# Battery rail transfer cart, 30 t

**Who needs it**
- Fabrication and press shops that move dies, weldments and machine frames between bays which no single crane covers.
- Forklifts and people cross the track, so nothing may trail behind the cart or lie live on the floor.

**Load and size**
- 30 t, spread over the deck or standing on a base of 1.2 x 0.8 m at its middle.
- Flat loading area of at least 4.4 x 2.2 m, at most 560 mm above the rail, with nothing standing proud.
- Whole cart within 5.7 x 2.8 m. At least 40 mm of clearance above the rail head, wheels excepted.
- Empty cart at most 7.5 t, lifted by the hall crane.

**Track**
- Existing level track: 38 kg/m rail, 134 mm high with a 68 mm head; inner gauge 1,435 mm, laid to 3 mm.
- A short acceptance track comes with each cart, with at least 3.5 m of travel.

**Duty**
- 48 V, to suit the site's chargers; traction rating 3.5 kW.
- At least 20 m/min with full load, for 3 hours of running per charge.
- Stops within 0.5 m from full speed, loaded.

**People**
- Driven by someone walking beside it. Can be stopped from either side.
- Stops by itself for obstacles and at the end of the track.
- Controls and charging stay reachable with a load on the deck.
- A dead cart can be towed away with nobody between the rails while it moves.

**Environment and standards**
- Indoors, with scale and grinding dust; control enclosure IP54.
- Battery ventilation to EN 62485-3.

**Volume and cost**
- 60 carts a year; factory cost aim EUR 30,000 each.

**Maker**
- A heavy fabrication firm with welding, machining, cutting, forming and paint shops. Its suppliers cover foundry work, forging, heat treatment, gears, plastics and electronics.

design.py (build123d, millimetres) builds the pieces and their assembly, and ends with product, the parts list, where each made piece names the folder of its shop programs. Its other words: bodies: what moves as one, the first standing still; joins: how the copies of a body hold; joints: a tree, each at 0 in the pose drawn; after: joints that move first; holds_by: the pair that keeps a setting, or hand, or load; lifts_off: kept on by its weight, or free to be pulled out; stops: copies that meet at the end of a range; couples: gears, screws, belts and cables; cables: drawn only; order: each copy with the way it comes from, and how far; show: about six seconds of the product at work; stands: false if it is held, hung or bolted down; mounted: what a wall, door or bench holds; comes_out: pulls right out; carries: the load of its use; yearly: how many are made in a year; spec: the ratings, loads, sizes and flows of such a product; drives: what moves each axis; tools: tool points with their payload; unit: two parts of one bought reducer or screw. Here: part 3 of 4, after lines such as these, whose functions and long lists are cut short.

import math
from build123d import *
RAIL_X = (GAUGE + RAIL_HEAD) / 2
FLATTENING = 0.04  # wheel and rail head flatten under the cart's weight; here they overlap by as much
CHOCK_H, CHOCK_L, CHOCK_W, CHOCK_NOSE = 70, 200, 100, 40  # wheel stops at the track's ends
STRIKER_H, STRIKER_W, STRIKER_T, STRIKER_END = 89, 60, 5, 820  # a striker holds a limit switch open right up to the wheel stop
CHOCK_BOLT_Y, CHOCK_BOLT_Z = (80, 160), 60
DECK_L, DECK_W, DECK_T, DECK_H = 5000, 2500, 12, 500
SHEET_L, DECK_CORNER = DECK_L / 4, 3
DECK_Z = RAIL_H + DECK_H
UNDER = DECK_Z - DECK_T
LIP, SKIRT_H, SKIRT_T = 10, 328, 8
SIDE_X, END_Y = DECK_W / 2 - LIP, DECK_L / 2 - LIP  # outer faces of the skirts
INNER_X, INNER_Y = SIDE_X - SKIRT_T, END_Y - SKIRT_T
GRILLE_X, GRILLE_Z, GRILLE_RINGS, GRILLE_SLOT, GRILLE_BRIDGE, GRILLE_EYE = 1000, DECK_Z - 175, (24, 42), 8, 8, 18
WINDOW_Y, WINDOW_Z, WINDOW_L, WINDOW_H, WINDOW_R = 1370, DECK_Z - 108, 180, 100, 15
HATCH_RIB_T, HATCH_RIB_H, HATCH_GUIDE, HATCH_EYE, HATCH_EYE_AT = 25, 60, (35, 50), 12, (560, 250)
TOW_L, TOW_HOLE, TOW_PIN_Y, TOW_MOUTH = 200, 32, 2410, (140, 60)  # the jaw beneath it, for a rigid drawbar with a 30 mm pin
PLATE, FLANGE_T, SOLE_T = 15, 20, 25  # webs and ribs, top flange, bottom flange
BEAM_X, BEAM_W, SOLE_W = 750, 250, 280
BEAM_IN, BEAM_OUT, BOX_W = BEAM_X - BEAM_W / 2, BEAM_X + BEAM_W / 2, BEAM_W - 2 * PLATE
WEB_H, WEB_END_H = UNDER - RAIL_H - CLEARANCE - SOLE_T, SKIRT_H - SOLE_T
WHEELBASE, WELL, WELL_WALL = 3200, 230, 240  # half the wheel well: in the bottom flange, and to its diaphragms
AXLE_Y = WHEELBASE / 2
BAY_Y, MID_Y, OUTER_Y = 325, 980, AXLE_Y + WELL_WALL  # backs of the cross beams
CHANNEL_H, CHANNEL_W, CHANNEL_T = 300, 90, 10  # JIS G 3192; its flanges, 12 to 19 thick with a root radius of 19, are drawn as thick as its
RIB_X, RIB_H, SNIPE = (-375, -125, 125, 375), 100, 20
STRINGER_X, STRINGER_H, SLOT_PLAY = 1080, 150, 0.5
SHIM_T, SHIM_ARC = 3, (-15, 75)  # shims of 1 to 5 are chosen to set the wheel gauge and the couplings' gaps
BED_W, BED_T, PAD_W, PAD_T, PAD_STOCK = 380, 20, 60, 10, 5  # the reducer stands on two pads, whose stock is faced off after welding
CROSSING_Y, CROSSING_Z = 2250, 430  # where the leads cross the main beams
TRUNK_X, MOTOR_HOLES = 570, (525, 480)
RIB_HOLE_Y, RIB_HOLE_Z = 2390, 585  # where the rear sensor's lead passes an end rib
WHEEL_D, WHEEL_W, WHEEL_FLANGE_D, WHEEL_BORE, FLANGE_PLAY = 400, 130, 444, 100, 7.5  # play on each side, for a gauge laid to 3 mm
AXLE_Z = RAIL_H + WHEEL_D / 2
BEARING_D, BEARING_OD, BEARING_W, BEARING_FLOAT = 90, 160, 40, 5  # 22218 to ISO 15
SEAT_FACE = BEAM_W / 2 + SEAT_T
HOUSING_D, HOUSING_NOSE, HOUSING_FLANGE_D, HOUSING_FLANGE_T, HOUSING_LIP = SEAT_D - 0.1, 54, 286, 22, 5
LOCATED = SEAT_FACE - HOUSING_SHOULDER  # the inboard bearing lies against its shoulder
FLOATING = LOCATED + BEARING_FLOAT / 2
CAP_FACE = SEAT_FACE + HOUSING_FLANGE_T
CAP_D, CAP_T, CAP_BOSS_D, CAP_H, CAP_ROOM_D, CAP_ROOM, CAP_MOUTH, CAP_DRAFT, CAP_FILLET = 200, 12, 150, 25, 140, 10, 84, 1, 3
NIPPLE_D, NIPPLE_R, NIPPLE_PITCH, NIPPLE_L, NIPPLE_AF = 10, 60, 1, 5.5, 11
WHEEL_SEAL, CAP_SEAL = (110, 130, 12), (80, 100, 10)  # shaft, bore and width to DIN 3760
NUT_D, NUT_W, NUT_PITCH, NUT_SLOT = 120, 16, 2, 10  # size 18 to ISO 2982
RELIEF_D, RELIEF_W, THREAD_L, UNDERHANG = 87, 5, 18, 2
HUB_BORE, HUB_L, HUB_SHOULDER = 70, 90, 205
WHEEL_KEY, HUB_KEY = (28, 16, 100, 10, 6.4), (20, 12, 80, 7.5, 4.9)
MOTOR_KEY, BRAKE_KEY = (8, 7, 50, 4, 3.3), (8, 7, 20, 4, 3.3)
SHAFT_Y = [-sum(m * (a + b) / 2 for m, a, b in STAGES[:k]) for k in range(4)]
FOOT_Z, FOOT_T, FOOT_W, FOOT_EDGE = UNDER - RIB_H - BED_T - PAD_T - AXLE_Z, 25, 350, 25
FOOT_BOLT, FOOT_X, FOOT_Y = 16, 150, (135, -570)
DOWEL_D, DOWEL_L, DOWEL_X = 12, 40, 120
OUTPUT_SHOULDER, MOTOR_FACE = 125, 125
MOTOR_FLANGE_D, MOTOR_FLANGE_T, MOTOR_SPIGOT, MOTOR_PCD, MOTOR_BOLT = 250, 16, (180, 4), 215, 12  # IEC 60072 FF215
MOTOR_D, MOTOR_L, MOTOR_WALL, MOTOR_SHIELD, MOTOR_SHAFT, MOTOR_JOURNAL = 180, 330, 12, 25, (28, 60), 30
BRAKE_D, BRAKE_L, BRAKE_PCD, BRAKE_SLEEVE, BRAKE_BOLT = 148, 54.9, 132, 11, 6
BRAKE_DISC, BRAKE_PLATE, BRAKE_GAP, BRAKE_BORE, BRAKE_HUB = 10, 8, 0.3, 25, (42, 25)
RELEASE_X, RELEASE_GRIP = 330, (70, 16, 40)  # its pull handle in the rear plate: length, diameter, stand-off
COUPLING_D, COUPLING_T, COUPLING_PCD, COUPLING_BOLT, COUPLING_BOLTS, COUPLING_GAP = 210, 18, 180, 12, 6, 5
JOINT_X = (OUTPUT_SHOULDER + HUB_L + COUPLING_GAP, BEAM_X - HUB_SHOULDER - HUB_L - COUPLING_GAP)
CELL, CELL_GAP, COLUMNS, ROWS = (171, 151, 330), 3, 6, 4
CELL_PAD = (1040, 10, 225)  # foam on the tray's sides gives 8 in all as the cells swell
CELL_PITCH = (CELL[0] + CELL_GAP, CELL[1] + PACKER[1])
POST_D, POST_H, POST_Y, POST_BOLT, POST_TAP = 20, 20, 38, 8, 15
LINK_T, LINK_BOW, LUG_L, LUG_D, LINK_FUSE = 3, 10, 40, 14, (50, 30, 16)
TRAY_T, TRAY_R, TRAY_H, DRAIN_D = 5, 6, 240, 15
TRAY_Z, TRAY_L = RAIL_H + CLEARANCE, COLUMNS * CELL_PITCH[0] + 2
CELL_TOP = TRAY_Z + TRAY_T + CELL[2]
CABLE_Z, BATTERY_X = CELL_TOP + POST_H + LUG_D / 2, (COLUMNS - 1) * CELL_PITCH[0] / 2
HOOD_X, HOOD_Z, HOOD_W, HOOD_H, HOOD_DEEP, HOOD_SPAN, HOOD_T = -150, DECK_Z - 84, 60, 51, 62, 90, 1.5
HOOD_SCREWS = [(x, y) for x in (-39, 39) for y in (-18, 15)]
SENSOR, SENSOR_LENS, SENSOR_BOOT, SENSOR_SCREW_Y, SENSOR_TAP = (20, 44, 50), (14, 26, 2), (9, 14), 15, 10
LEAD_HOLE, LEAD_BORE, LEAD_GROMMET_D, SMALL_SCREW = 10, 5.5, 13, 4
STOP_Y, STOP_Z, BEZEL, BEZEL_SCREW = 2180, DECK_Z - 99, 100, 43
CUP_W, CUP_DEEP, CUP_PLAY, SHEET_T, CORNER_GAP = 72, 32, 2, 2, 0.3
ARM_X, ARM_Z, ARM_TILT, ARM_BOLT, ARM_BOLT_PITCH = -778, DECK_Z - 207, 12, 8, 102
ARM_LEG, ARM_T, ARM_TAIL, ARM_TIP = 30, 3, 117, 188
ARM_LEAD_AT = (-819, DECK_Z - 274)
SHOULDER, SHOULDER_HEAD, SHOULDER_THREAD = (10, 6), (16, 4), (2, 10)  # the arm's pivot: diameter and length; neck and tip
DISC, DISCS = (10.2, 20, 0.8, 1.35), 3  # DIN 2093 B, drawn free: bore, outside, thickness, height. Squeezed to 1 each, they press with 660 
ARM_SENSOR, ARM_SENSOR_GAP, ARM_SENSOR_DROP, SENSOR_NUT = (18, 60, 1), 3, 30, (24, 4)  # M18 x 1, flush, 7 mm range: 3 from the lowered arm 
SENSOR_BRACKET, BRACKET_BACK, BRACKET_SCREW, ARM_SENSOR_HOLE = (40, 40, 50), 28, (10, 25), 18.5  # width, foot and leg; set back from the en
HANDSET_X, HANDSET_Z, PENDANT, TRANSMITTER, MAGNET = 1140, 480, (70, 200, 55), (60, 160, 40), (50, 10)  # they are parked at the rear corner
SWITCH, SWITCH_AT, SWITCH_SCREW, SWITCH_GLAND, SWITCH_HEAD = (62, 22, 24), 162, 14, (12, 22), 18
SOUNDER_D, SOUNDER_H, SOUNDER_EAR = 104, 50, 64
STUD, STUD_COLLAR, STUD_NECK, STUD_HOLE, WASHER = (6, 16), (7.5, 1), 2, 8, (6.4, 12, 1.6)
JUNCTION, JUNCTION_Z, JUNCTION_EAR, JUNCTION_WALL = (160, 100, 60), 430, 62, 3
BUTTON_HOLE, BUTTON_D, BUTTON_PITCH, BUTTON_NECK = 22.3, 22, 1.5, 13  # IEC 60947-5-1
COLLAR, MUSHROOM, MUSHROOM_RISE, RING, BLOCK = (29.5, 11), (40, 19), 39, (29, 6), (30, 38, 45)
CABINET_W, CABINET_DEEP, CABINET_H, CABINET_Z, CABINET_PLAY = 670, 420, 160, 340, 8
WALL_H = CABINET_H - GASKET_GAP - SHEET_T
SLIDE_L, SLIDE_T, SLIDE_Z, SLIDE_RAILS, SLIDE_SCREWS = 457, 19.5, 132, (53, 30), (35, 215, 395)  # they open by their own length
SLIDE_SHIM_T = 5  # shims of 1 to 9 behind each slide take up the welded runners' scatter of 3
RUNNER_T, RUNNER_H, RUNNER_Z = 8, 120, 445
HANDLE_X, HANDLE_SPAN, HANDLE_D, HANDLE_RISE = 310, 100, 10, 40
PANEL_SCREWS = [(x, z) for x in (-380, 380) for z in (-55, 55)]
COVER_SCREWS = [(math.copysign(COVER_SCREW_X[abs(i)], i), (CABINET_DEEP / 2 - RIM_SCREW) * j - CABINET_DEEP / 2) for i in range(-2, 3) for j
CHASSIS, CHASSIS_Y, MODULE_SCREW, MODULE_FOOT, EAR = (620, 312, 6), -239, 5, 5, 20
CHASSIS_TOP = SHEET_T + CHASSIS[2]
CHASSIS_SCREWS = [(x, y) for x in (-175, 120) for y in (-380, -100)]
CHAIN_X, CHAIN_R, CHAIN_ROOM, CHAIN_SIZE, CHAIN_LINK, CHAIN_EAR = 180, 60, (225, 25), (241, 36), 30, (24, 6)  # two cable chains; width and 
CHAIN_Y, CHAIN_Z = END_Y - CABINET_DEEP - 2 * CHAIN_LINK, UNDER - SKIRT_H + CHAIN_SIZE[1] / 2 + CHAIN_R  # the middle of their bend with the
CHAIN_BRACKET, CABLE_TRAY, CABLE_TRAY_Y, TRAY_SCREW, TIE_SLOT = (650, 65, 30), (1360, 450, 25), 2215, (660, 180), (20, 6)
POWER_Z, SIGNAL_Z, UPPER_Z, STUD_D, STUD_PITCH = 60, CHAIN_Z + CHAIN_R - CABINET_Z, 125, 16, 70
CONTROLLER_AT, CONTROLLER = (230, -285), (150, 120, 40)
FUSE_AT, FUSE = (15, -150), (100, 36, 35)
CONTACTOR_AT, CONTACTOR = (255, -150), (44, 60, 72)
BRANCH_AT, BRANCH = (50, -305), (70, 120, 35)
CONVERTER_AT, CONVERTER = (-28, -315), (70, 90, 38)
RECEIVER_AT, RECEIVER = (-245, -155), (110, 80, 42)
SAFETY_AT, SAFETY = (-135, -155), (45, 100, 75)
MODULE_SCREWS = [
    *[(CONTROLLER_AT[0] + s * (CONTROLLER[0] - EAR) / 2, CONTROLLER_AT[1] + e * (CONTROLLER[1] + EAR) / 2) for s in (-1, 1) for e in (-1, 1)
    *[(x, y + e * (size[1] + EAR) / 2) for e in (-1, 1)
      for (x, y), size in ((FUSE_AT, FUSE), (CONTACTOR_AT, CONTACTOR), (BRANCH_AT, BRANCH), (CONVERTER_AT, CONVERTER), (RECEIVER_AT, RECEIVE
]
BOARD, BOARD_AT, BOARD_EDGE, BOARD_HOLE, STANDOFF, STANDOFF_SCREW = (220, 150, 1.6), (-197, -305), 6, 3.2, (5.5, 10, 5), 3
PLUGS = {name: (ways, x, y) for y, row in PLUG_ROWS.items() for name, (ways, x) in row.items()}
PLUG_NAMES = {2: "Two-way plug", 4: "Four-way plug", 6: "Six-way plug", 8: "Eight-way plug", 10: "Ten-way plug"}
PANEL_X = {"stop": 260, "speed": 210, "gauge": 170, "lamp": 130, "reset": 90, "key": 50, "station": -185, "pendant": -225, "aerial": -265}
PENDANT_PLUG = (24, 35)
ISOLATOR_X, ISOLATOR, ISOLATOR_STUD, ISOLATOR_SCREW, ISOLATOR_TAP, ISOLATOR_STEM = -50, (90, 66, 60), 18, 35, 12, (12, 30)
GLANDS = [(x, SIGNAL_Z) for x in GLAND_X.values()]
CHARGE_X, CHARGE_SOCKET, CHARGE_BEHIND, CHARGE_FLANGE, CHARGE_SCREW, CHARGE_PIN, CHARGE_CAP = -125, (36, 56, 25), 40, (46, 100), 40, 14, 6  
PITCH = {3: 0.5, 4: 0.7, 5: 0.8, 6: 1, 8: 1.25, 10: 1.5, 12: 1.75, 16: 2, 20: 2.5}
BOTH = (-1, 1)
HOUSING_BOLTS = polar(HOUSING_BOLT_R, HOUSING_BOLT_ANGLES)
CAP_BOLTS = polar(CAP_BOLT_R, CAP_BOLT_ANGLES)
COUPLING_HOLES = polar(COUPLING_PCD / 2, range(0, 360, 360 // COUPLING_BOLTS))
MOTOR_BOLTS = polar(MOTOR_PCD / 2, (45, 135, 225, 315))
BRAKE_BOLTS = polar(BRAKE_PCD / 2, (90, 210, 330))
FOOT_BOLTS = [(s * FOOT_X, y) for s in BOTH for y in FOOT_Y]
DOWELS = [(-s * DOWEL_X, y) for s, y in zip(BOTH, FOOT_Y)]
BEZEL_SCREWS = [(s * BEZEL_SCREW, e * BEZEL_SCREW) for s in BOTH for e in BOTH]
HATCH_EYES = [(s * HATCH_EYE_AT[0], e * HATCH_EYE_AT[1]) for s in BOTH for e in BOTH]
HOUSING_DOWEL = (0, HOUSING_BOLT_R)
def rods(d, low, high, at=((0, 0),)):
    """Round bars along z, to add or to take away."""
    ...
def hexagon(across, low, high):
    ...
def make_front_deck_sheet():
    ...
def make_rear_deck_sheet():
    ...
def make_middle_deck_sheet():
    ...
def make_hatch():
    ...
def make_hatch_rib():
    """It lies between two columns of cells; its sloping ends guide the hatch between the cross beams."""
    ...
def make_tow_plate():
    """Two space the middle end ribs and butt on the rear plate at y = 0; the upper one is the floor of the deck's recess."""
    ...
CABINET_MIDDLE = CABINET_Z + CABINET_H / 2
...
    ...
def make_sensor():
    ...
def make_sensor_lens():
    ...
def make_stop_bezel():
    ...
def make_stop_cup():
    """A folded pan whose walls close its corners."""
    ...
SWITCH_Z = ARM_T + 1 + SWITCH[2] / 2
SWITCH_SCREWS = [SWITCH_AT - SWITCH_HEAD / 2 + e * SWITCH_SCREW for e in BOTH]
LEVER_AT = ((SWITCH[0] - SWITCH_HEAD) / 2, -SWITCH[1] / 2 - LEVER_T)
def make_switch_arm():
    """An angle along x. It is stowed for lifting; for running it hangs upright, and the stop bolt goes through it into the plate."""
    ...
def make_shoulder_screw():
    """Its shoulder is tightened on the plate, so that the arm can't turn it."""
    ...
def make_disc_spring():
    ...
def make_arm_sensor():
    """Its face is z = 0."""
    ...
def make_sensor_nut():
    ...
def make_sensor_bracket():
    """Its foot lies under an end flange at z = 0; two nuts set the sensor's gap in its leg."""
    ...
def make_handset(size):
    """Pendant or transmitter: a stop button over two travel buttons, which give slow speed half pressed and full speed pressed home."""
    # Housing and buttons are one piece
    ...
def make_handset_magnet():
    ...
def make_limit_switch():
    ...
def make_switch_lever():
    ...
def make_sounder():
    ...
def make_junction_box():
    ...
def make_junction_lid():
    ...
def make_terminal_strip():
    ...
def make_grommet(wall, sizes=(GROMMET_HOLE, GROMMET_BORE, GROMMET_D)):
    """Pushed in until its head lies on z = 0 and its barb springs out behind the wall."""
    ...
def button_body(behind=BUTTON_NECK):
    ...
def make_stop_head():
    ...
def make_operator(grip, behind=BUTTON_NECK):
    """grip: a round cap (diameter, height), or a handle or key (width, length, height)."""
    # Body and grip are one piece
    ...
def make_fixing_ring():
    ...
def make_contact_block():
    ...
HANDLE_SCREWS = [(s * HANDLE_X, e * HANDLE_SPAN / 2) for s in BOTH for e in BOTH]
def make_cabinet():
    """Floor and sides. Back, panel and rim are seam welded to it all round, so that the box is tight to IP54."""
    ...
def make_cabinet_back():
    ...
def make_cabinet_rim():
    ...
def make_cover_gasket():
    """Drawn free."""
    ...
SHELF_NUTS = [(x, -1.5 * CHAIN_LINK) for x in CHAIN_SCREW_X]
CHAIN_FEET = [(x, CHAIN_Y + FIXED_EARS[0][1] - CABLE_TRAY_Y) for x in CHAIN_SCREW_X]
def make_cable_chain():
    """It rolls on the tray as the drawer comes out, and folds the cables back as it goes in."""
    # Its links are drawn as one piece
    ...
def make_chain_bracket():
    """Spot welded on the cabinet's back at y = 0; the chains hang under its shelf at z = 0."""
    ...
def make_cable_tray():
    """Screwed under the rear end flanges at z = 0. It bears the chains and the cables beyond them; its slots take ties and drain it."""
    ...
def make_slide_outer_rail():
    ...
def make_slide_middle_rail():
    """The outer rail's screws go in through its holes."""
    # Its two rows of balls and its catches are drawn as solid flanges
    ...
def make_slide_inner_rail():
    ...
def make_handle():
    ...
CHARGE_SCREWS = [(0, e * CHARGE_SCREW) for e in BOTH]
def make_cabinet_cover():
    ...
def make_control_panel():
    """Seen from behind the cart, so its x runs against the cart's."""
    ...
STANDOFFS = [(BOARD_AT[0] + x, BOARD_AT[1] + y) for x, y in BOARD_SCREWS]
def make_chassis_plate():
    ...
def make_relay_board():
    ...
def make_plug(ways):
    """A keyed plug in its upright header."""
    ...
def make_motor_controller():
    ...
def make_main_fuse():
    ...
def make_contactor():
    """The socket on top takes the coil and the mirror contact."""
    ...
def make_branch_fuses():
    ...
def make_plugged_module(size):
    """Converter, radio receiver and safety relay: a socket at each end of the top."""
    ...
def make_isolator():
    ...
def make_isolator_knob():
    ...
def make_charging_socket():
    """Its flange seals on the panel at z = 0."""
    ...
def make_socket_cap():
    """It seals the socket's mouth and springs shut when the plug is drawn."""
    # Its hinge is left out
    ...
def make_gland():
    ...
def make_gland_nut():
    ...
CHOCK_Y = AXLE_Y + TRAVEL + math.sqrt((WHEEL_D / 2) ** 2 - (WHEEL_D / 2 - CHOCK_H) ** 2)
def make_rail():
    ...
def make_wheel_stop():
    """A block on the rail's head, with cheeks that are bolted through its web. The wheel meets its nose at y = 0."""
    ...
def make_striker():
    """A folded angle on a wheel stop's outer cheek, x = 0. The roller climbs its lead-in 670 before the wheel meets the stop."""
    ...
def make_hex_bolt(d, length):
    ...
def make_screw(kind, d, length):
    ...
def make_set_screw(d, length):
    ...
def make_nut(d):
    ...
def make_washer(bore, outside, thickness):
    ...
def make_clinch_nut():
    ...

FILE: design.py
def make_standoff():
    with BuildPart() as standoff:
        add(hexagon(STANDOFF[0], 0, STANDOFF[1]))
        add(rods(STANDOFF_SCREW, -STANDOFF[2], 0))
        add(rods(STANDOFF_SCREW, STANDOFF[1] - 7, STANDOFF[1]), mode=Mode.SUBTRACT)
    return standoff.part


def make_pin(d, length):
    with BuildPart() as pin:
        add(rods(d, 0, length))
        chamfer(pin.edges().group_by(Axis.Z)[-1], d / 12)
    return pin.part


def make_weld_stud():
    with BuildPart() as stud:
        add(rods(STUD_COLLAR[0], 0, STUD_COLLAR[1]))
        chamfer(stud.edges().group_by(Axis.Z)[-1], STUD_COLLAR[1] / 4)
        add(rods(STUD[0] - 0.66 * PITCH[STUD[0]], 0, STUD_NECK))
        add(rods(STUD[0], STUD_NECK, STUD[1]))
        chamfer(stud.edges().group_by(Axis.Z)[-1], 0.6 * PITCH[STUD[0]])
    return stud.part


# ---- Places

X, Y, Z = Vector(1, 0, 0), Vector(0, 1, 0), Vector(0, 0, 1)
FLIP, TURN = Rot(0, 180, 0), {1: Rot(0, 0, 0), -1: Rot(0, 0, 180)}
CORNERS = [(s, e) for e in BOTH for s in BOTH]  # front left, front right, rear left, rear right


def facing(origin, normal):
    """An upright place: z along the normal, y up."""
    return Plane(origin, x_dir=Z.cross(normal), z_dir=normal).location


def along(x, y, way=1, thickness=PLATE):
    """A plate that hangs from the deck, centred on x, and runs along the cart from y."""
    return facing((x - way * thickness / 2, y, UNDER), X * way)


def across(x, y, way=1, thickness=PLATE, z=UNDER):
    """A plate that hangs centred on y, and runs across the cart from x."""
    return facing((x, y + way * thickness / 2, z), -Y * way)


def keyed(place, key, d, middle):
    return place * Plane((0, d / 2 - key[3], middle), x_dir=Z, z_dir=Y).location


def spots(places, points, z):
    return [place * Pos(x, y, z) for place in places for x, y in points]


WHEELS = [facing((s * BEAM_X, e * AXLE_Y, AXLE_Z), X * s) for s, e in CORNERS]
SIDES = [wheel * side for wheel in WHEELS for side in (Rot(0, 0, 0), FLIP)]  # outboard, then inboard
OPEN_SIDES = SIDES[5::2]
BLIND_SIDES = SIDES[:4] + SIDES[4::2]
RINGS = [LOCATED if k % 2 else FLOATING for k in range(len(SIDES))]
REDUCER = facing((0, AXLE_Y, AXLE_Z), X)
BED = Pos(0, AXLE_Y, AXLE_Z + FOOT_Z + PAD_T)
MOTOR = REDUCER * Pos(SHAFT_Y[3], 0, MOTOR_FACE)
COUPLINGS = [facing((s * x, AXLE_Y, AXLE_Z), X * s * way) for s in BOTH for x, way in zip(JOINT_X, (1, -1))]
DRIVE_SHAFTS = [facing((s * sum(JOINT_X) / 2, AXLE_Y, AXLE_Z), X * s) for s in BOTH]
CHANNELS = [(-OUTER_Y, -1), (-MID_Y, 1), (-BAY_Y, -1), (BAY_Y, 1), (MID_Y, -1), (OUTER_Y, 1)]  # back, and the way the flanges point
STATIONS = [y for y, _ in CHANNELS]
DIAPHRAGMS = [e * y for e in BOTH for y in (BAY_Y, MID_Y, AXLE_Y - WELL_WALL)]
CHANNEL_GROMMETS = [*[(-TRUNK_X, k) for k in range(5)], *[(s * BATTERY_X, k) for s in BOTH for k in (3, 4)]]
ENDS = [facing((0, e * END_Y, 0), Y * e) for e in BOTH]  # outer faces of the end plates
HOODS = [end * Pos(HOOD_X, HOOD_Z, 0) for end in ENDS]
STOPS = [facing((s * SIDE_X, e * STOP_Y, STOP_Z), X * s) for s, e in CORNERS]
SOUNDERS = [facing((s * GRILLE_X, e * INNER_Y, GRILLE_Z), -Y * e) for s, e in CORNERS]
JUNCTION_BOX = facing((0, -INNER_Y, JUNCTION_Z), Y)
STUDS = spots(SOUNDERS, [(0, e * SOUNDER_EAR) for e in BOTH], 0) + spots([JUNCTION_BOX], [(0, e * JUNCTION_EAR) for e in BOTH], 0)
ARMS = [end * Pos(ARM_X, ARM_Z, 0) * Rot(0, 0, -ARM_TILT) for end in ENDS]
LIMIT_SWITCHES = [arm * Pos(SWITCH_AT, -(ARM_LEG + SWITCH[1]) / 2, SWITCH_Z) for arm in ARMS]
SENSOR_BRACKETS = [TURN[e] * Pos(-ARM_X, END_Y - BRACKET_BACK, UNDER - SKIRT_H) for e in BOTH]
SENSOR_LINE = UNDER - SKIRT_H - ARM_SENSOR_DROP
ARM_SENSORS = [end * Pos(ARM_X, SENSOR_LINE, 0) for end in ENDS]
DISC_PITCH = (SHOULDER[1] - ARM_T) / DISCS
DISC_STACK = [Pos(0, 0, ARM_T + k * DISC_PITCH) * (Pos(0, 0, DISC[3]) * FLIP if k % 2 else Pos()) for k in range(DISCS)]
HANDSETS = [ENDS[1] * Pos(-s * HANDSET_X, HANDSET_Z, 0) for s in BOTH]
RELEASE = facing((RELEASE_X, END_Y, CABLE_Z), Y)
CABINET = Pos(0, END_Y, CABINET_Z)
SLIDES = [Plane((s * (CABINET_W / 2 + SLIDE_T), INNER_Y, CABINET_Z + SLIDE_Z), x_dir=Y, z_dir=-X * s).location for s in BOTH]
RUNNERS = [facing((s * (CABINET_W / 2 + SLIDE_T + SLIDE_SHIM_T + RUNNER_T / 2) - RUNNER_T / 2, INNER_Y, RUNNER_Z), X) for s in BOTH]
PANEL = facing((0, END_Y, CABINET_MIDDLE), Y)
CHARGE_PLACE = PANEL * Pos(-CHARGE_X, 0, SHEET_T)
SHELF = CABINET * Pos(0, -CABINET_DEEP, SIGNAL_Z + CHAIN_SIZE[1] / 2)
CHAINS = [Pos(s * CHAIN_X, CHAIN_Y, CHAIN_Z) for s in BOTH]
TRAY = Pos(0, CABLE_TRAY_Y, UNDER - SKIRT_H)
DEVICES = {name: PANEL * Pos(-x, 0, SHEET_T) for name, x in PANEL_X.items()}
BUTTONS = [stop * Pos(0, 0, SHEET_T - CUP_DEEP) for stop in STOPS] + [DEVICES["stop"]]
BOARD_Z = CHASSIS_TOP + STANDOFF[1]
PLUG_PLACES = {name: CABINET * Pos(BOARD_AT[0] + x, BOARD_AT[1] + y, BOARD_Z + BOARD[2]) for name, (_, x, y) in PLUGS.items()}
GLAND_PLACES = [CABINET * facing((x, -CABINET_DEEP, z), -Y) for x, z in GLANDS]
CHOCKS = [Pos(s * RAIL_X, e * CHOCK_Y, FLATTENING) * TURN[e] for s, e in CORNERS]
STRIKING = (0, 3)  # the wheel stops that face a switch arm
CHOCK_BOLTS = [facing((s * (RAIL_X - CHOCK_W / 2), e * (CHOCK_Y + y), CHOCK_BOLT_Z + FLATTENING), -X * s) for s, e in CORNERS for y in CHOCK_BOLT_Y]
CELL_X = [(k - (COLUMNS - 1) / 2) * CELL_PITCH[0] for k in range(COLUMNS)]
CELL_Y = [(k - (ROWS - 1) / 2) * CELL_PITCH[1] for k in range(ROWS)]
POST_Z, END_POST = CELL_TOP + POST_H, CELL_Y[-1] + POST_Y
LONG_LINKS = [Pos(x + CELL_PITCH[0] / 2, END_POST if k % 2 else -END_POST, POST_Z) * TURN[-1 if k % 2 else 1] for k, x in enumerate(CELL_X[:-1])]
PACKERS = [Pos(0, y + CELL_PITCH[1] / 2, TRAY_Z + TRAY_T) for y in CELL_Y[:-1]]
CELL_PADS = [Pos(0, e * (BAY_Y - TRAY_T - CELL_PAD[1] / 2), TRAY_Z + TRAY_T + TRAY_R) for e in BOTH]
RINGED = ("lamp", "gauge", "speed", "pendant", "aerial", "station")  # held by a ring; the others by their contact blocks

if __name__ == "__main__":
    rail, wheel_stop, striker, nut20, bolt20x130 = make_rail(), make_wheel_stop(), make_striker(), make_nut(20), make_hex_bolt(20, 130)
    middle_sheet, hatch_rib, side_skirt, web = make_middle_deck_sheet(), make_hatch_rib(), make_side_skirt(), make_beam_web()
    top_flange, bottom_flange, end_flange, diaphragm, end_diaphragm = make_top_flange(), make_bottom_flange(), make_end_flange(), make_diaphragm(), make_end_diaphragm()
    seat_plate, cross_beam, middle_rib, axle_rib, end_rib = make_seat_plate(), make_cross_beam(), make_middle_rib(), make_axle_rib(), make_end_rib()

    stringer, outrigger, lifting_plate, runner, drive_pad = make_stringer(), make_outrigger(), make_lifting_plate(), make_runner(), make_drive_pad()
    tray_end, packer, shim, plug_screw, pole_screw = make_tray_end(), make_cell_packer(), make_housing_shim(), make_set_screw(HATCH_EYE, DECK_T), make_pole_screw()
    idle_wheel, driven_wheel, idle_shaft, driven_shaft, spacer = make_idle_wheel(), make_driven_wheel(), make_idle_shaft(), make_driven_shaft(), make_spacer_sleeve()
    housing, blind_cap, open_cap, outer_ring, inner_ring = make_bearing_housing(), make_blind_cap(), make_open_cap(), make_bearing_outer_ring(), make_bearing_inner_ring()
    locating_ring, lock_nut, wheel_seal, cap_seal, nipple = make_locating_ring(), make_lock_nut(), make_seal(WHEEL_SEAL), make_seal(CAP_SEAL), make_grease_nipple()
    wheel_key, hub_key, drive_shaft, gear_hub, gear_sleeve, rigid_hub = make_key(WHEEL_KEY), make_key(HUB_KEY), make_drive_shaft(), make_gear_hub(), make_gear_sleeve(), make_rigid_hub()
    cell, short_link, long_link, lug = make_cell(), make_link(CELL_PITCH[1] - 2 * POST_Y), make_link(CELL_PITCH[0]), make_cable_lug()
    hood, sensor, lens, bezel, cup, sounder = make_sensor_hood(), make_sensor(), make_sensor_lens(), make_stop_bezel(), make_stop_cup(), make_sounder()
    arm, limit_switch, lever, lead_grommet = make_switch_arm(), make_limit_switch(), make_switch_lever(), make_grommet(SKIRT_T, (LEAD_HOLE, LEAD_BORE, LEAD_GROMMET_D))
    angled_nipple, washer, disc, shoulder_screw, arm_sensor = make_grease_nipple(angled=True), make_washer(*WASHER), make_disc_spring(), make_shoulder_screw(), make_arm_sensor()
    outer_rail, middle_rail, inner_rail, handle = make_slide_outer_rail(), make_slide_middle_rail(), make_slide_inner_rail(), make_handle()
    stop_body, stop_head, contact_block, fixing_ring = button_body(), make_stop_head(), make_contact_block(), make_fixing_ring()
    channel_grommet, web_grommet, gland, gland_nut, plugs = make_grommet(CHANNEL_T), make_grommet(PLATE), make_gland(), make_gland_nut(), {n: make_plug(n) for n in PLUG_NAMES}
    bolt20x45, bolt16x55, bolt12x35, bolt10x30 = make_hex_bolt(20, 45), make_hex_bolt(16, 55), make_hex_bolt(12, 35), make_hex_bolt(10, 30)
    cap12x35, cap6x65, button8x10, button6x12, button5x8 = make_screw("cap", 12, 35), make_screw("cap", 6, 65), make_screw("button", 8, 10), make_screw("button", 6, 12), make_screw("button", 5, 8)
    pan3x6, pan4x8, pan4x12, pan4x16 = make_screw("pan", 3, 6), make_screw("pan", 4, 8), make_screw("pan", 4, 12), make_screw("pan", 4, 16)
    pan5x8, pan5x10, pan5x12, button5x16 = make_screw("pan", 5, 8), make_screw("pan", 5, 10), make_screw("pan", 5, 12), make_screw("button", 5, 16)
    nut6, clinch_nut, standoff, stud, dowel, magnet = make_nut(6), make_clinch_nut(), make_standoff(), make_weld_stud(), make_pin(DOWEL_D, DOWEL_L), make_handset_magnet()
    tow_plate, cell_pad, slide_shim, chain, sensor_bracket, sensor_nut = make_tow_plate(), make_cell_pad(), make_slide_shim(), make_cable_chain(), make_sensor_bracket(), make_sensor_nut()

    assembly = Compound(children=[
        *[Pos(s * RAIL_X, 0, FLATTENING) * rail for s in BOTH],  # Rail
        *[place * wheel_stop for place in CHOCKS],  # Wheel stop
        *[CHOCKS[k] * Pos(CHOCK_W / 2, 0, 0) * striker for k in STRIKING],  # Striker
        *[place * bolt20x130 for place in CHOCK_BOLTS],  # Track bolt
        *[place * Pos(0, 0, -CHOCK_W - STRIKER_T * (n // 2 in STRIKING)) * FLIP * nut20 for n, place in enumerate(CHOCK_BOLTS)],  # Track nut
        Pos(0, -1.5 * SHEET_L, UNDER) * TURN[-1] * make_front_deck_sheet(),  # Front deck sheet-1
        *[Pos(0, 0, UNDER) * TURN[e] * middle_sheet for e in BOTH],  # Middle deck sheet
        Pos(0, 1.5 * SHEET_L, UNDER) * make_rear_deck_sheet(),  # Rear deck sheet-1
        Pos(0, 0, UNDER) * make_hatch(),  # Hatch-1
        *[along((k - COLUMNS / 2) * CELL_PITCH[0], 0, thickness=HATCH_RIB_T) * hatch_rib for k in range(COLUMNS + 1)],  # Hatch rib
        *[Pos(x, y, DECK_Z) * plug_screw for x, y in HATCH_EYES],  # Hatch plug
        *[Pos(0, INNER_Y, UNDER - FLANGE_T - drop) * tow_plate for drop in (0, TOW_MOUTH[1] + FLANGE_T)],  # Tow plate
        *[facing((s * INNER_X, 0, UNDER), X * s) * side_skirt for s in BOTH],  # Side skirt
        facing((0, -INNER_Y, UNDER), -Y) * make_front_plate(),  # Front plate-1
        facing((0, INNER_Y, UNDER), Y) * make_rear_plate(),  # Rear plate-1
        *[along(s * BEAM_X + side * (BEAM_W - PLATE) / 2, 0) * web for s in BOTH for side in BOTH],  # Beam web
        *[Pos(s * BEAM_X, 0, UNDER - FLANGE_T) * top_flange for s in BOTH],  # Top flange
        *[Pos(s * BEAM_X, 0, UNDER - WEB_H - SOLE_T) * bottom_flange for s in BOTH],  # Bottom flange
        *[Pos(s * BEAM_X, e * END_FLANGE_Y, UNDER - SKIRT_H) * TURN[e] * end_flange for s in BOTH for e in BOTH],  # End flange
        *[across(s * BEAM_X, y, z=UNDER - FLANGE_T) * diaphragm for s in BOTH for y in DIAPHRAGMS],  # Diaphragm
        *[across(s * BEAM_X, e * OUTER_Y, z=UNDER - FLANGE_T) * end_diaphragm for s in BOTH for e in BOTH],  # End diaphragm
        *[facing((s * BEAM_X + side * BEAM_W / 2, e * AXLE_Y, AXLE_Z), X * side) * seat_plate for s in BOTH for side in BOTH for e in BOTH],  # Seat plate
        *[Pos(0, y, UNDER - CHANNEL_H / 2) * TURN[way] * cross_beam for y, way in CHANNELS[:-1]],  # Cross beam
        Pos(0, OUTER_Y, UNDER - CHANNEL_H / 2) * make_drive_cross_beam(),  # Drive cross beam-1
        *[place * runner for place in RUNNERS],  # Runner
        *[along(x, e * (BAY_Y + CHANNEL_T), e) * middle_rib for e in BOTH for x in RIB_X],  # Middle rib
        *[along(x, e * MID_Y, e) * axle_rib for e in BOTH for x in RIB_X],  # Axle rib
        *[along(x, e * (OUTER_Y + CHANNEL_T), e) * end_rib for e in BOTH for x in RIB_X],  # End rib
        *[along(s * STRINGER_X, 0) * stringer for s in BOTH],  # Stringer
        *[across(s * BEAM_OUT, y, s) * outrigger for s in BOTH for y in STATIONS],  # Outrigger
        *[across(s * BEAM_OUT, e * WINDOW_Y, s, FLANGE_T) * lifting_plate for s in BOTH for e in BOTH],  # Lifting plate
        BED * make_drive_bed(),  # Drive bed-1
        *[BED * Pos(0, y, 0) * TURN[-s] * FLIP * drive_pad for s, y in zip(BOTH, FOOT_Y)],  # Drive pad
        *[place * FLIP * dowel for place in spots([BED], DOWELS, BED_T / 2)],  # Dowel
        *[place * FLIP * dowel for place in spots(SIDES, [HOUSING_DOWEL], CAP_FACE)],  # Housing dowel
        Pos(0, 0, TRAY_Z) * make_battery_tray(),  # Battery tray-1
        *[facing((s * TRAY_L / 2, 0, TRAY_Z + TRAY_H / 2), X * s) * tray_end for s in BOTH],  # Tray end
        *[place * idle_wheel for place in WHEELS[:2]],  # Idle wheel
        *[place * driven_wheel for place in WHEELS[2:]],  # Driven wheel
        *[place * idle_shaft for place in WHEELS[:2]],  # Idle shaft
        *[place * driven_shaft for place in WHEELS[2:]],  # Driven shaft
        *[keyed(place, WHEEL_KEY, WHEEL_BORE, 0) * wheel_key for place in WHEELS[2:]],  # Wheel key
        *[place * Pos(0, 0, WHEEL_W / 2) * spacer for place in WHEELS],  # Spacer sleeve
        *[place * Pos(0, 0, SEAT_FACE) * housing for place in SIDES],  # Bearing housing
        *[place * Pos(0, 0, SEAT_FACE - SHIM_T / 2) * hand * Pos(0, 0, -SHIM_T / 2) * shim for place in SIDES for hand in (Pos(), FLIP)],  # Housing shim
        *[place * Pos(0, 0, SEAT_FACE - HOUSING_NOSE + HOUSING_LIP + WHEEL_SEAL[2]) * FLIP * wheel_seal for place in SIDES],  # Wheel seal
        *[place * Pos(0, 0, z + BEARING_W / 2) * outer_ring for place, z in zip(SIDES, RINGS)],  # Bearing outer ring
        *[place * Pos(0, 0, z + BEARING_W / 2) * inner_ring for place, z in zip(SIDES, RINGS)],  # Bearing inner ring
        *[place * Pos(0, 0, z + BEARING_W) * lock_nut for place, z in zip(SIDES, RINGS)],  # Lock nut
        *[place * Pos(0, 0, LOCATED + BEARING_W) * locating_ring for place in SIDES[1::2]],  # Locating ring
        *[place * Pos(0, 0, CAP_FACE) * blind_cap for place in BLIND_SIDES],  # Blind cap
        *[place * Pos(0, 0, CAP_FACE) * open_cap for place in OPEN_SIDES],  # Open cap
        *[place * Pos(0, 0, CAP_FACE + CAP_SEAL_FLOOR) * FLIP * cap_seal for place in OPEN_SIDES],  # Cap seal
        *[place * Pos(0, -NIPPLE_R, CAP_FACE + CAP_H) * nipple for place in BLIND_SIDES],  # Grease nipple
        *[place * Pos(0, -NIPPLE_R, CAP_FACE + CAP_H) * angled_nipple for place in OPEN_SIDES],  # Angled nipple
        *[place * bolt10x30 for place in spots(SIDES, CAP_BOLTS, CAP_FACE + CAP_T)],  # Cap bolt
        *[place * bolt20x45 for place in spots(SIDES, HOUSING_BOLTS, CAP_FACE)],  # Housing bolt
        REDUCER * make_reducer_case(),  # Reducer case-1
        REDUCER * make_reducer_output_shaft(),  # Reducer output shaft-1
        REDUCER * Pos(SHAFT_Y[1], 0, 0) * gear_shaft(1),  # Reducer third shaft-1
        REDUCER * Pos(SHAFT_Y[2], 0, 0) * gear_shaft(2),  # Reducer second shaft-1
        REDUCER * Pos(SHAFT_Y[3], 0, 0) * make_reducer_input_shaft(),  # Reducer input shaft-1
        *[Pos(x, AXLE_Y + y, AXLE_Z + FOOT_Z - FOOT_T) * FLIP * bolt16x55 for x, y in FOOT_BOLTS],  # Reducer bolt
        MOTOR * make_motor_stator(),  # Motor stator-1
        MOTOR * make_motor_rotor(),  # Motor rotor-1
        keyed(MOTOR, MOTOR_KEY, MOTOR_SHAFT[0], MOTOR_KEY_Z) * make_key(MOTOR_KEY),  # Motor key-1
        *[place * cap12x35 for place in spots([MOTOR], MOTOR_BOLTS, MOTOR_FLANGE_T)],  # Motor screw
        MOTOR * Pos(0, 0, MOTOR_L) * make_brake_body(),  # Brake body-1
        MOTOR * Pos(0, 0, MOTOR_L) * make_brake_plate(),  # Brake plate-1
        MOTOR * Pos(0, 0, MOTOR_L) * make_brake_rotor(),  # Brake rotor-1
        MOTOR * Pos(0, 0, MOTOR_L) * make_brake_lever(),  # Brake lever-1
        MOTOR * Pos(0, 0, MOTOR_L) * make_brake_stay(),  # Brake stay-1
        RELEASE * make_release_handle(),  # Release handle-1
        keyed(MOTOR, BRAKE_KEY, BRAKE_BORE, BRAKE_KEY_Z) * make_key(BRAKE_KEY),  # Brake key-1
        *[place * cap6x65 for place in spots([MOTOR], BRAKE_BOLTS, MOTOR_L + BRAKE_L)],  # Brake screw
        *[place * drive_shaft for place in DRIVE_SHAFTS],  # Drive shaft
        *[place * gear_hub for place in COUPLINGS],  # Coupling hub
        *[place * gear_sleeve for place in COUPLINGS],  # Coupling sleeve
        *[place * rigid_hub for place in COUPLINGS],  # Rigid hub
        *[keyed(place, HUB_KEY, HUB_BORE, z) * hub_key for place in COUPLINGS for z in (-COUPLING_GAP - HUB_L / 2, HUB_L / 2)],  # Coupling key
        *[place * bolt12x35 for place in spots(COUPLINGS, COUPLING_HOLES, COUPLING_T)],  # Coupling bolt
        *[Pos(x, y, TRAY_Z + TRAY_T) * cell for x in CELL_X for y in CELL_Y],  # Cell
        *[place * packer for place in PACKERS],  # Cell packer
        *[place * cell_pad for place in CELL_PADS],  # Cell pad
        *[Pos(x, y + CELL_PITCH[1] / 2, POST_Z) * Rot(0, 0, 90) * short_link for x in CELL_X for y in CELL_Y[:-1]],  # Short link
        *[place * long_link for place in LONG_LINKS[:2] + LONG_LINKS[3:]],  # Long link
        LONG_LINKS[2] * make_battery_fuse(),  # Battery fuse-1
        *[Pos(s * BATTERY_X, END_POST, POST_Z) * lug for s in BOTH],  # Cable lug
        *[Pos(x, y + e * POST_Y, POST_Z + LINK_T) * pole_screw for x in CELL_X for y in CELL_Y for e in BOTH],  # Post bolt
        *[place * hood for place in HOODS],  # Sensor hood
        *[place * pan4x8 for place in spots(HOODS, HOOD_SCREWS, HOOD_T)],  # Hood screw
        *[place * sensor for place in HOODS],  # Obstacle sensor
        *[place * Pos(0, 0, SENSOR[2]) * lens for place in HOODS],  # Sensor lens
        *[place * FLIP * pan4x16 for place in spots(HOODS, [(0, e * SENSOR_SCREW_Y) for e in BOTH], -SKIRT_T)],  # Sensor screw
        *[place * bezel for place in STOPS],  # Stop bezel
        *[place * Pos(0, 0, -CUP_DEEP) * cup for place in STOPS],  # Stop cup
        *[place * pan4x8 for place in spots(STOPS, BEZEL_SCREWS, SHEET_T)],  # Bezel screw
        *[place * stop_body for place in BUTTONS],  # Stop button
        *[place * stop_head for place in BUTTONS],  # Stop button head
        *[place * Pos(0, 0, -SHEET_T) * contact_block for place in BUTTONS],  # Contact block
        *[DEVICES[name] * Pos(0, 0, -SHEET_T) * contact_block for name in ("key", "reset")],  # Make contact block
        *[place * arm for place in ARMS],  # Switch arm
        *[place * level * disc for place in ARMS for level in DISC_STACK],  # Arm spring washer
        *[place * shoulder_screw for place in ARMS],  # Arm bolt
        *[place * Pos(ARM_X, ARM_Z - ARM_BOLT_PITCH, 0) * button8x10 for place in ENDS],  # Stop bolt
        *[place * sensor_bracket for place in SENSOR_BRACKETS],  # Sensor bracket
        *[place * Pos(0, 0, -ARM_SENSOR_GAP) * arm_sensor for place in ARM_SENSORS],  # Arm sensor
        *[place * Pos(0, 0, -BRACKET_BACK - behind) * sensor_nut for place in ARM_SENSORS for behind in (0, SHEET_T + SENSOR_NUT[1])],  # Sensor nut
        *[place * FLIP * pan5x10 for place in spots(SENSOR_BRACKETS, BRACKET_SCREWS, -SHEET_T)],  # Arm sensor screw
        *[place * limit_switch for place in LIMIT_SWITCHES],  # Limit switch
        *[place * Pos(*LEVER_AT, 0) * Rot(90, 0, 0) * lever for place in LIMIT_SWITCHES],  # Switch lever
        *[place * Rot(-90, 0, 0) * pan4x12 for place in spots(ARMS, [(x, ARM_T - ARM_LEG / 2) for x in SWITCH_SCREWS], SWITCH_Z)],  # Switch screw
        *[place * Pos(*ARM_LEAD_AT, 0) * FLIP * lead_grommet for place in ENDS],  # Lead grommet
        *[place * sounder for place in SOUNDERS],  # Sounder
        JUNCTION_BOX * make_junction_box(),  # Junction box-1
        JUNCTION_BOX * Pos(0, 0, JUNCTION[2]) * make_junction_lid(),  # Junction lid-1
        JUNCTION_BOX * Pos(0, 0, JUNCTION_WALL) * make_terminal_strip(),  # Terminal strip-1
        *[place * stud for place in STUDS],  # Weld stud
        *[place * Pos(0, 0, MODULE_FOOT) * washer for place in STUDS],  # Stud washer
        *[place * Pos(0, 0, MODULE_FOOT + WASHER[2]) * nut6 for place in STUDS],  # Stud nut
        *[facing((x, CHANNELS[k][0], CABLE_Z), Y * CHANNELS[k][1]) * channel_grommet for x, k in CHANNEL_GROMMETS],  # Channel grommet
        *[facing((s * BEAM_X + side * BEAM_W / 2, e * CROSSING_Y, CROSSING_Z), -X * side) * web_grommet for side in BOTH for s, e in CORNERS],  # Web grommet
        facing((RIB_X[-1] + PLATE / 2, RIB_HOLE_Y, RIB_HOLE_Z), -X) * web_grommet,  # Rib grommet-1
        CABINET * make_cabinet(),  # Cabinet-1
        CABINET * facing((0, SHEET_T - CABINET_DEEP, 0), -Y) * make_cabinet_back(),  # Cabinet back-1
        CABINET * Pos(0, 0, WALL_H) * make_cabinet_rim(),  # Cabinet rim-1
        CABINET * Pos(0, 0, WALL_H + SHEET_T) * make_cover_gasket(),  # Cover gasket-1
        CABINET * Pos(0, 0, CABINET_H) * make_cabinet_cover(),  # Cabinet cover-1
        SHELF * make_chain_bracket(),  # Chain bracket-1
        *[place * chain for place in CHAINS],  # Cable chain
        *[place * FLIP * pan5x12 for place in spots([SHELF], SHELF_NUTS, -CHAIN_EAR[1])],  # Chain screw
        TRAY * make_cable_tray(),  # Cable tray-1
        *[place * FLIP * pan5x10 for place in spots([TRAY], TRAY_SCREWS + CHAIN_FEET, -SHEET_T)],  # Tray screw
        *[place * Pos(0, 0, -SLIDE_SHIM_T) * slide_shim for place in SLIDES],  # Slide shim
        *[place * outer_rail for place in SLIDES],  # Slide outer rail
        *[place * middle_rail for place in SLIDES],  # Slide middle rail
        *[place * inner_rail for place in SLIDES],  # Slide inner rail
        *[place * button5x16 for place in spots(SLIDES, SLIDE_HOLES, SHEET_T)],  # Runner screw
        *[place * FLIP * button5x8 for place in spots(SLIDES, SLIDE_HOLES, SLIDE_T - SHEET_T)],  # Slide screw
        *[place * clinch_nut for place in spots(SLIDES, SLIDE_HOLES, SLIDE_T + SHEET_T)],  # Slide nut
        *[place * FLIP * clinch_nut for place in spots([CABINET], COVER_SCREWS, WALL_H) + spots([CHARGE_PLACE], CHARGE_SCREWS, -SHEET_T)],  # Clinch nut
        *[place * clinch_nut for place in spots([SHELF], SHELF_NUTS, SHEET_T)],  # Chain nut
        *[place * pan5x10 for place in spots([CABINET], COVER_SCREWS, CABINET_H + SHEET_T)],  # Cover screw
        CABINET * Pos(0, 0, SHEET_T) * make_chassis_plate(),  # Chassis plate-1
        *[place * FLIP * pan5x8 for place in spots([CABINET], CHASSIS_SCREWS, 0)],  # Chassis screw
        CABINET * Pos(*CONTROLLER_AT, CHASSIS_TOP) * make_motor_controller(),  # Motor controller-1
        CABINET * Pos(*FUSE_AT, CHASSIS_TOP) * make_main_fuse(),  # Main fuse-1
        CABINET * Pos(*CONTACTOR_AT, CHASSIS_TOP) * make_contactor(),  # Contactor-1
        CABINET * Pos(*BRANCH_AT, CHASSIS_TOP) * make_branch_fuses(),  # Branch fuses-1
        CABINET * Pos(*SAFETY_AT, CHASSIS_TOP) * make_plugged_module(SAFETY),  # Safety relay-1
        CABINET * Pos(*CONVERTER_AT, CHASSIS_TOP) * make_plugged_module(CONVERTER),  # Converter-1
        CABINET * Pos(*RECEIVER_AT, CHASSIS_TOP) * make_plugged_module(RECEIVER),  # Radio receiver-1
        *[place * pan5x10 for place in spots([CABINET], MODULE_SCREWS, CHASSIS_TOP + MODULE_FOOT)],  # Module screw
        *[place * standoff for place in spots([CABINET], STANDOFFS, CHASSIS_TOP)],  # Standoff
        CABINET * Pos(*BOARD_AT, BOARD_Z) * make_relay_board(),  # Relay board-1
        *[place * pan3x6 for place in spots([CABINET], STANDOFFS, BOARD_Z + BOARD[2])],  # Board screw
        *[PLUG_PLACES[n] * plugs[2] for n in PLUGS if PLUGS[n][0] == 2],  # Two-way plug
        *[PLUG_PLACES[n] * plugs[4] for n in PLUGS if PLUGS[n][0] == 4],  # Four-way plug
        *[PLUG_PLACES[n] * plugs[6] for n in PLUGS if PLUGS[n][0] == 6],  # Six-way plug
        *[PLUG_PLACES[n] * plugs[8] for n in PLUGS if PLUGS[n][0] == 8],  # Eight-way plug

        *[PLUG_PLACES[n] * plugs[10] for n in PLUGS if PLUGS[n][0] == 10],  # Ten-way plug
        *[place * gland for place in GLAND_PLACES + [facing((x, OUTER_Y + CHANNEL_T, CABLE_Z), Y) for x in BEAM_GLANDS]],  # Gland
        *[place * Pos(0, 0, -SHEET_T) * gland_nut for place in GLAND_PLACES],  # Gland nut
        PANEL * make_control_panel(),  # Control panel-1
        *[place * button6x12 for place in spots([PANEL], PANEL_SCREWS, SHEET_T)],  # Panel screw
        *[PANEL * Pos(s * HANDLE_X, 0, SHEET_T) * handle for s in BOTH],  # Handle
        *[place * FLIP * pan5x12 for place in spots([PANEL], HANDLE_SCREWS, 0)],  # Handle screw
        DEVICES["key"] * make_operator((2.5, 20, 28)),  # Key switch-1
        DEVICES["reset"] * make_operator((22, 2)),  # Reset button-1
        DEVICES["lamp"] * make_operator((24, 6), BLOCK[2]),  # Ready lamp-1
        DEVICES["gauge"] * make_operator((31, 31, 5), BLOCK[2]),  # Charge gauge-1
        DEVICES["speed"] * make_operator((20, 14), BLOCK[2]),  # Speed knob-1
        DEVICES["pendant"] * make_operator(PENDANT_PLUG, BLOCK[2]),  # Pendant socket-1
        DEVICES["aerial"] * make_operator((10, 35), BLOCK[2]),  # Aerial-1
        DEVICES["station"] * make_operator((7, 24, 16), BLOCK[2]),  # Station switch-1
        *[place * fixing_ring for place in [DEVICES[n] * Pos(0, 0, -SHEET_T) for n in RINGED] + [RELEASE * Pos(0, 0, -SKIRT_T)]],  # Fixing ring
        PANEL * Pos(-ISOLATOR_X, 0, 0) * make_isolator(),  # Isolator-1
        PANEL * Pos(-ISOLATOR_X, 0, 0) * make_isolator_knob(),  # Isolator knob-1
        *[PANEL * Pos(s * ISOLATOR_SCREW - ISOLATOR_X, 0, SHEET_T) * pan5x12 for s in BOTH],  # Isolator screw
        CHARGE_PLACE * make_charging_socket(),  # Charging socket-1
        CHARGE_PLACE * Pos(0, 0, CHARGE_SOCKET[2]) * make_socket_cap(),  # Socket cap-1
        *[place * pan5x10 for place in spots([CHARGE_PLACE], CHARGE_SCREWS, MODULE_FOOT)],  # Socket screw
        HANDSETS[0] * Pos(0, 0, MAGNET[1]) * make_handset(PENDANT),  # Pendant-1
        HANDSETS[0] * magnet,  # Pendant magnet-1
        HANDSETS[1] * Pos(0, 0, MAGNET[1]) * make_handset(TRANSMITTER),  # Transmitter-1
        HANDSETS[1] * magnet,  # Transmitter magnet-1
    ])


# ---- What the pieces are

STEEL, ALLOY = "mild steel S235", "alloy steel 42CrMo4"
YELLOW, DARK, BLUE, GREY, RED = "#e6ac00 paint", "#3a3d40 paint", "#1f46a0 paint", "light grey paint", "#b3231a paint"
BLACK, SCARLET, ZINC = "black plastic", "#d0221a plastic", "zinc steel"


def made(material, finish, *names, **more):
    return {name: {"folder": name.lower().replace(" ", "_"), "material": material, "finish": finish, **more} for name in names}


def bought(what, material, finish, grams, *threads, **more):
    return {"bought": what, "material": material, "finish": finish, "grams": grams, **({"threads": [t for some in threads for t in some]} if threads else {}), **more}


def thread(d, low, high, at=((0, 0),), pitch=None, male=False):
    return [{"male": male, "d": d, "pitch": pitch or PITCH[d], "from": [x, y, high], "to": [x, y, low]} for x, y in at]


def standard(size, *names):
    return {name: {"bought": size} for name in names}


BEARING_NAME = "spherical roller bearing 22218, 90 x 160 x 40"
REDUCER_NAME = "three-stage helical reducer 75:1, 3500 N m, two output shafts 70"
MOTOR_NAME = "DC traction motor 48 V 3.5 kW 1500 rpm, flange FF215"
BRAKE_NAME = "spring-applied brake 32 N m, 24 V, bore 25, 148 x 54.9, with hand release and its switch, 1 NC"
COUPLING_NAME = "crowned gear coupling 4000 N m, flexible half, bore 70"
SENSOR_NAME = "photoelectric obstacle sensor 24 V 1 W, 3 m, relay output"
STOP_NAME = "emergency stop operator 22 mm, 40 mm head, twist release"
SWITCH_NAME = "roller lever limit switch 24 V 5 A, 1 NC, positive opening"
JUNCTION_NAME = "junction box 160 x 100 x 60 with sixteen terminals"
ISOLATOR_NAME = "battery isolator switch 48 V 250 A"
SOCKET_NAME = "keyed charging socket 48 V 80 A with pilot switch, flange seal and sealing cap"
PENDANT_NAME = "pendant station IP65 with 200 N pot magnet and 5 m spiral lead: stop 2 NC, two interlocked two-step travel buttons"
TRANSMITTER_NAME = "radio remote transmitter 433 MHz with 200 N pot magnet: stop, two two-step travel buttons"
SLIDE_NAME = "heavy-duty ball-bearing slide 53 x 457, full extension, locks when out, 100 kg a pair"
NECK = thread(BUTTON_D, -BUTTON_NECK, 0, pitch=BUTTON_PITCH, male=True)
RING_THREAD = thread(BUTTON_D, -RING[1], 0, pitch=BUTTON_PITCH)
SHAFT_THREADS = thread(BEARING_D, OUTER_RELIEF + RELIEF_W, OUTER_END, pitch=NUT_PITCH, male=True) + thread(BEARING_D, INNER_END, INNER_RELIEF - RELIEF_W, pitch=NUT_PITCH, male=True)

PIECES = {
    **made(STEEL, YELLOW, "Front deck sheet", "Middle deck sheet", "Rear deck sheet", "Hatch", "Hatch rib", "Tow plate", "Side skirt", "Front plate", "Rear plate", "Lifting plate", "Switch arm", "Striker"),
    **made(STEEL, DARK, "Beam web", "Top flange", "Bottom flange", "End flange", "Diaphragm", "End diaphragm", "Seat plate", "Cross beam", "Drive cross beam", "Middle rib", "Axle rib", "End rib",
           "Stringer", "Outrigger", "Drive bed", "Drive pad", "Runner", "Battery tray", "Tray end"),
    **made(ALLOY, "bright steel", "Idle wheel", "Driven wheel"),
    **made("steel C45", "bright steel", "Idle shaft", "Driven shaft", threads=SHAFT_THREADS),
    **made("steel C45", "bright steel", "Drive shaft", "Spacer sleeve"),
    **made("ductile iron", RED, "Bearing housing", "Blind cap", "Open cap"),
    **made("steel DC01", BLUE, "Sensor hood", "Stop bezel", "Stop cup"),
    **made("steel DC01", GREY, "Cabinet", "Cabinet back", "Cabinet rim", "Cabinet cover", "Control panel", "Chain bracket"),
    **made("steel DC01", DARK, "Cable tray", "Sensor bracket"),
    **made(STEEL, ZINC, "Chassis plate", "Housing shim", "Slide shim"),
    **made("FR4", "green", "Relay board"),
    "Rail": bought("rail 38 kg/m, 9.2 m", "steel", "#5a4c44 steel", 356000),
    "Wheel stop": bought("bolt-on wheel stop for 38 kg/m rail, 200 long", "cast steel", DARK, 18500),
    "Bearing outer ring": bought(BEARING_NAME, "bearing steel 100Cr6", "ground steel", 1100),
    "Bearing inner ring": bought(BEARING_NAME, "bearing steel 100Cr6", "ground steel", 2300),
    "Locating ring": bought("locating ring FRB 5/160", "steel", "bright steel", 120),
    "Lock nut": bought("self-locking shaft nut KMK 18, M90 x 2", "steel", "blackened steel", 560, thread(BEARING_D, 0, NUT_W, pitch=NUT_PITCH)),
    "Wheel seal": bought("rotary shaft seal 110 x 130 x 12, type A, nbr", "rubber NBR", "black rubber", 95),
    "Cap seal": bought("rotary shaft seal 80 x 100 x 10, type A, nbr", "rubber NBR", "black rubber", 62),
    **{name: bought(f"cone grease nipple M10x1, {form}", "steel", ZINC, grams, thread(NIPPLE_D, -NIPPLE_L, 0, pitch=NIPPLE_PITCH, male=True))
       for name, form, grams in (("Grease nipple", "straight", 6), ("Angled nipple", "90 degrees", 14))},
    **{name: bought("parallel key DIN6885 A {} x {} x {}, steel C45".format(*key), "steel C45", "bright steel", grams)
       for name, key, grams in (("Wheel key", WHEEL_KEY, 330), ("Coupling key", HUB_KEY, 143), ("Motor key", MOTOR_KEY, 21), ("Brake key", BRAKE_KEY, 8))},
    "Reducer case": bought(REDUCER_NAME, "cast iron", "#6f7f55 paint", 122000, thread(MOTOR_BOLT, MOTOR_FACE - 2 * MOTOR_BOLT, MOTOR_FACE, [(SHAFT_Y[3] + x, y) for x, y in MOTOR_BOLTS])),
    **{f"Reducer {name} shaft": bought(REDUCER_NAME, "case-hardening steel 16MnCr5", "ground steel", grams) for name, grams in (("output", 39700), ("third", 15600), ("second", 9200), ("input", 2500))},
    "Motor stator": bought(MOTOR_NAME, "steel", "#44607a paint", 38000, thread(BRAKE_BOLT, MOTOR_L - 2.5 * BRAKE_BOLT, MOTOR_L, BRAKE_BOLTS)),
    "Motor rotor": bought(MOTOR_NAME, "steel", "copper", 16000),
    "Brake body": bought(BRAKE_NAME, STEEL, ZINC, 2828),
    "Brake plate": bought(BRAKE_NAME, STEEL, "blackened steel", 957),
    "Brake rotor": bought(BRAKE_NAME, "steel", "blackened steel", 415),
    "Brake lever": bought(BRAKE_NAME, STEEL, ZINC, 230),
    "Brake stay": bought(BRAKE_NAME, STEEL, ZINC, 75),
    "Release handle": bought("T-handle for a pull cable, turn to lock, 22 mm bulkhead", "steel", "#d0221a paint", 310, thread(BUTTON_D, -SKIRT_T - 2 * RING[1], 0, pitch=BUTTON_PITCH, male=True)),
    "Coupling hub": bought(COUPLING_NAME, ALLOY, "bright steel", 3400),
    "Coupling sleeve": bought(COUPLING_NAME, ALLOY, RED, 5200, thread(COUPLING_BOLT, -COUPLING_T, 0, COUPLING_HOLES)),
    "Rigid hub": bought("gear coupling 4000 N m, rigid half, bore 70", "steel C45", RED, 7500),
    "Cell": bought("sealed lead-acid battery cell 2 V 300 Ah", "ABS", "#8d9297 plastic", 19500, thread(POST_BOLT, CELL[2] + POST_H - POST_TAP, CELL[2] + POST_H, [(0, e * POST_Y) for e in BOTH])),
    "Short link": bought("flexible insulated cell connector 50 mm2, 80 between holes", "copper", "black rubber", 85),
    "Long link": bought("flexible insulated cell connector 50 mm2, 174 between holes", "copper", "black rubber", 135),
    "Battery fuse": bought("flexible insulated cell connector with fuse 250 A 80 V, 174 between holes", "copper", "black rubber", 200),
    "Cell packer": bought("foamed PVC sheet 1040 x 342 x 5", "PVC", "grey plastic", 980),
    "Cell pad": bought("closed-cell PE foam sheet 1040 x 225 x 10, self-adhesive", "foam", "black rubber", 110),
    "Cable lug": bought("insulated crimp cable lug 35 mm2, M8", "copper", "black rubber", 45),
    "Post bolt": bought("pole screw M8 x 16 with insulated head", "steel", BLACK, 14, thread(POST_BOLT, -2 * POST_BOLT, 0, male=True)),
    "Obstacle sensor": bought(SENSOR_NAME, "ABS", BLACK, 70, thread(SMALL_SCREW, 0, SENSOR_TAP, [(0, e * SENSOR_SCREW_Y) for e in BOTH])),
    "Sensor lens": bought(SENSOR_NAME, "acrylic", "#5a1410 plastic", 1),
    "Stop button": bought(STOP_NAME, "PA6", BLACK, 14, NECK),
    "Stop button head": bought(STOP_NAME, "PA6", SCARLET, 14),
    "Contact block": bought("contact block 24 V 3 A, 2 NC, positive opening, with fixing ring M22", "PA6", "grey plastic", 25, RING_THREAD),
    "Make contact block": bought("contact block 24 V 3 A, 1 NO, with fixing ring M22", "PA6", "green plastic", 20, RING_THREAD),
    "Fixing ring": bought("hex lock nut M22x1.5", "PA6", BLACK, 3, RING_THREAD),
    "Limit switch": bought(SWITCH_NAME, "zinc", "#39434f paint", 130,
                           [{"male": False, "d": SMALL_SCREW, "pitch": PITCH[SMALL_SCREW], "from": [x - SWITCH_AT, SWITCH[1] / 2, 0], "to": [x - SWITCH_AT, SWITCH[1] / 2 - SENSOR_TAP, 0]} for x in SWITCH_SCREWS]),
    "Switch lever": bought(SWITCH_NAME, "steel", "blackened steel", 12),
    "Arm sensor": bought("inductive proximity sensor M18 x 1, flush, 7 mm range, NO, two-wire, 24 V 100 mA, 3 V drop", "brass", BLACK, 70,
                         thread(ARM_SENSOR[0], -ARM_SENSOR[1], 0, pitch=ARM_SENSOR[2], male=True)),
    "Sensor nut": bought("hex lock nut M18x1", "brass", "chrome", 8, thread(ARM_SENSOR[0], 0, SENSOR_NUT[1], pitch=ARM_SENSOR[2])),
    "Arm bolt": bought("low-head shoulder screw 10 x 6, M8", "alloy steel 12.9", YELLOW, 12, thread(ARM_BOLT, -SHOULDER_THREAD[1], -SHOULDER_THREAD[0], male=True)),
    "Arm spring washer": bought("disc spring DIN 2093 B, 20 x 10.2 x 0.8, 748 N", "spring steel 51CrV4", YELLOW, 1.5, flexible=True),
    "Sounder": bought("warning sounder 24 V 5 W, 110 dB", "ABS", BLACK, 280),
    "Junction box": bought(JUNCTION_NAME, "PC", "grey plastic", 180),
    "Junction lid": bought(JUNCTION_NAME, "PC", "grey plastic", 60),
    "Terminal strip": bought(JUNCTION_NAME, "PA6", "orange plastic", 120),
    "Weld stud": bought("weld stud M6 x 16, ISO 13918 PT, steel 4.8, copper plated", STEEL, "copper plated steel", 3, thread(STUD[0], STUD_NECK, STUD[1], male=True)),
    "Channel grommet": bought("push-in rubber grommet for a 25 mm hole, 25 x 19, 10 mm panel", "rubber", "black rubber", 6),
    **dict.fromkeys(("Web grommet", "Rib grommet"), bought("push-in rubber grommet for a 25 mm hole, 25 x 19, 15 mm panel", "rubber", "black rubber", 8)),
    "Lead grommet": bought("push-in rubber grommet for a 10 mm hole, 10 x 5.5, 8 mm panel", "rubber", "black rubber", 1),
    "Motor controller": bought("DC motor controller 48 V 275 A, reversing, two speeds, with precharge, contactor and brake outputs and low-voltage cut-off", "aluminium", "#2b2f36 paint", 2300),
    "Main fuse": bought("fuse ANL 200 A 80 V in its holder", "PA6-GF30", BLACK, 220),
    "Contactor": bought("main contactor 48 V 200 A with mirror contact, coil 24 V 12 W", "PA6-GF30", BLACK, 650),
    "Branch fuses": bought("fuse block 58 V with branch fuses 80 A, 10 A and 5 A", "PA6-GF30", BLACK, 240),
    "Safety relay": bought("two-channel safety relay 24 V 2 W, monitored reset, two outputs of 4 A", "PA6", "yellow plastic", 260),
    "Converter": bought("DC converter 48 V to 24 V 150 W, common minus, with input fuse", "aluminium", "aluminium", 450),
    "Radio receiver": bought("radio remote receiver 24 V 3 W, two stop relays and three for travel and speed", "ABS", "orange plastic", 350),
    "Transmitter": bought(TRANSMITTER_NAME, "ABS", "orange plastic", 280),
    "Transmitter magnet": bought(TRANSMITTER_NAME, "hard ferrite", ZINC, 105),
    "Pendant": bought(PENDANT_NAME, "ABS", "yellow plastic", 520),
    "Pendant magnet": bought(PENDANT_NAME, "hard ferrite", ZINC, 105),
    **{name: bought(f"keyed plug and header 5.08 mm, {ways} ways, 12 A", "PA6", "green plastic", 2 * ways) for ways, name in PLUG_NAMES.items()},
    "Standoff": bought("hexagon standoff M3 x 10, male and female", "brass", "brass", 2, thread(3, -STANDOFF[2], 0, male=True), thread(3, STANDOFF[1] - 7, STANDOFF[1])),
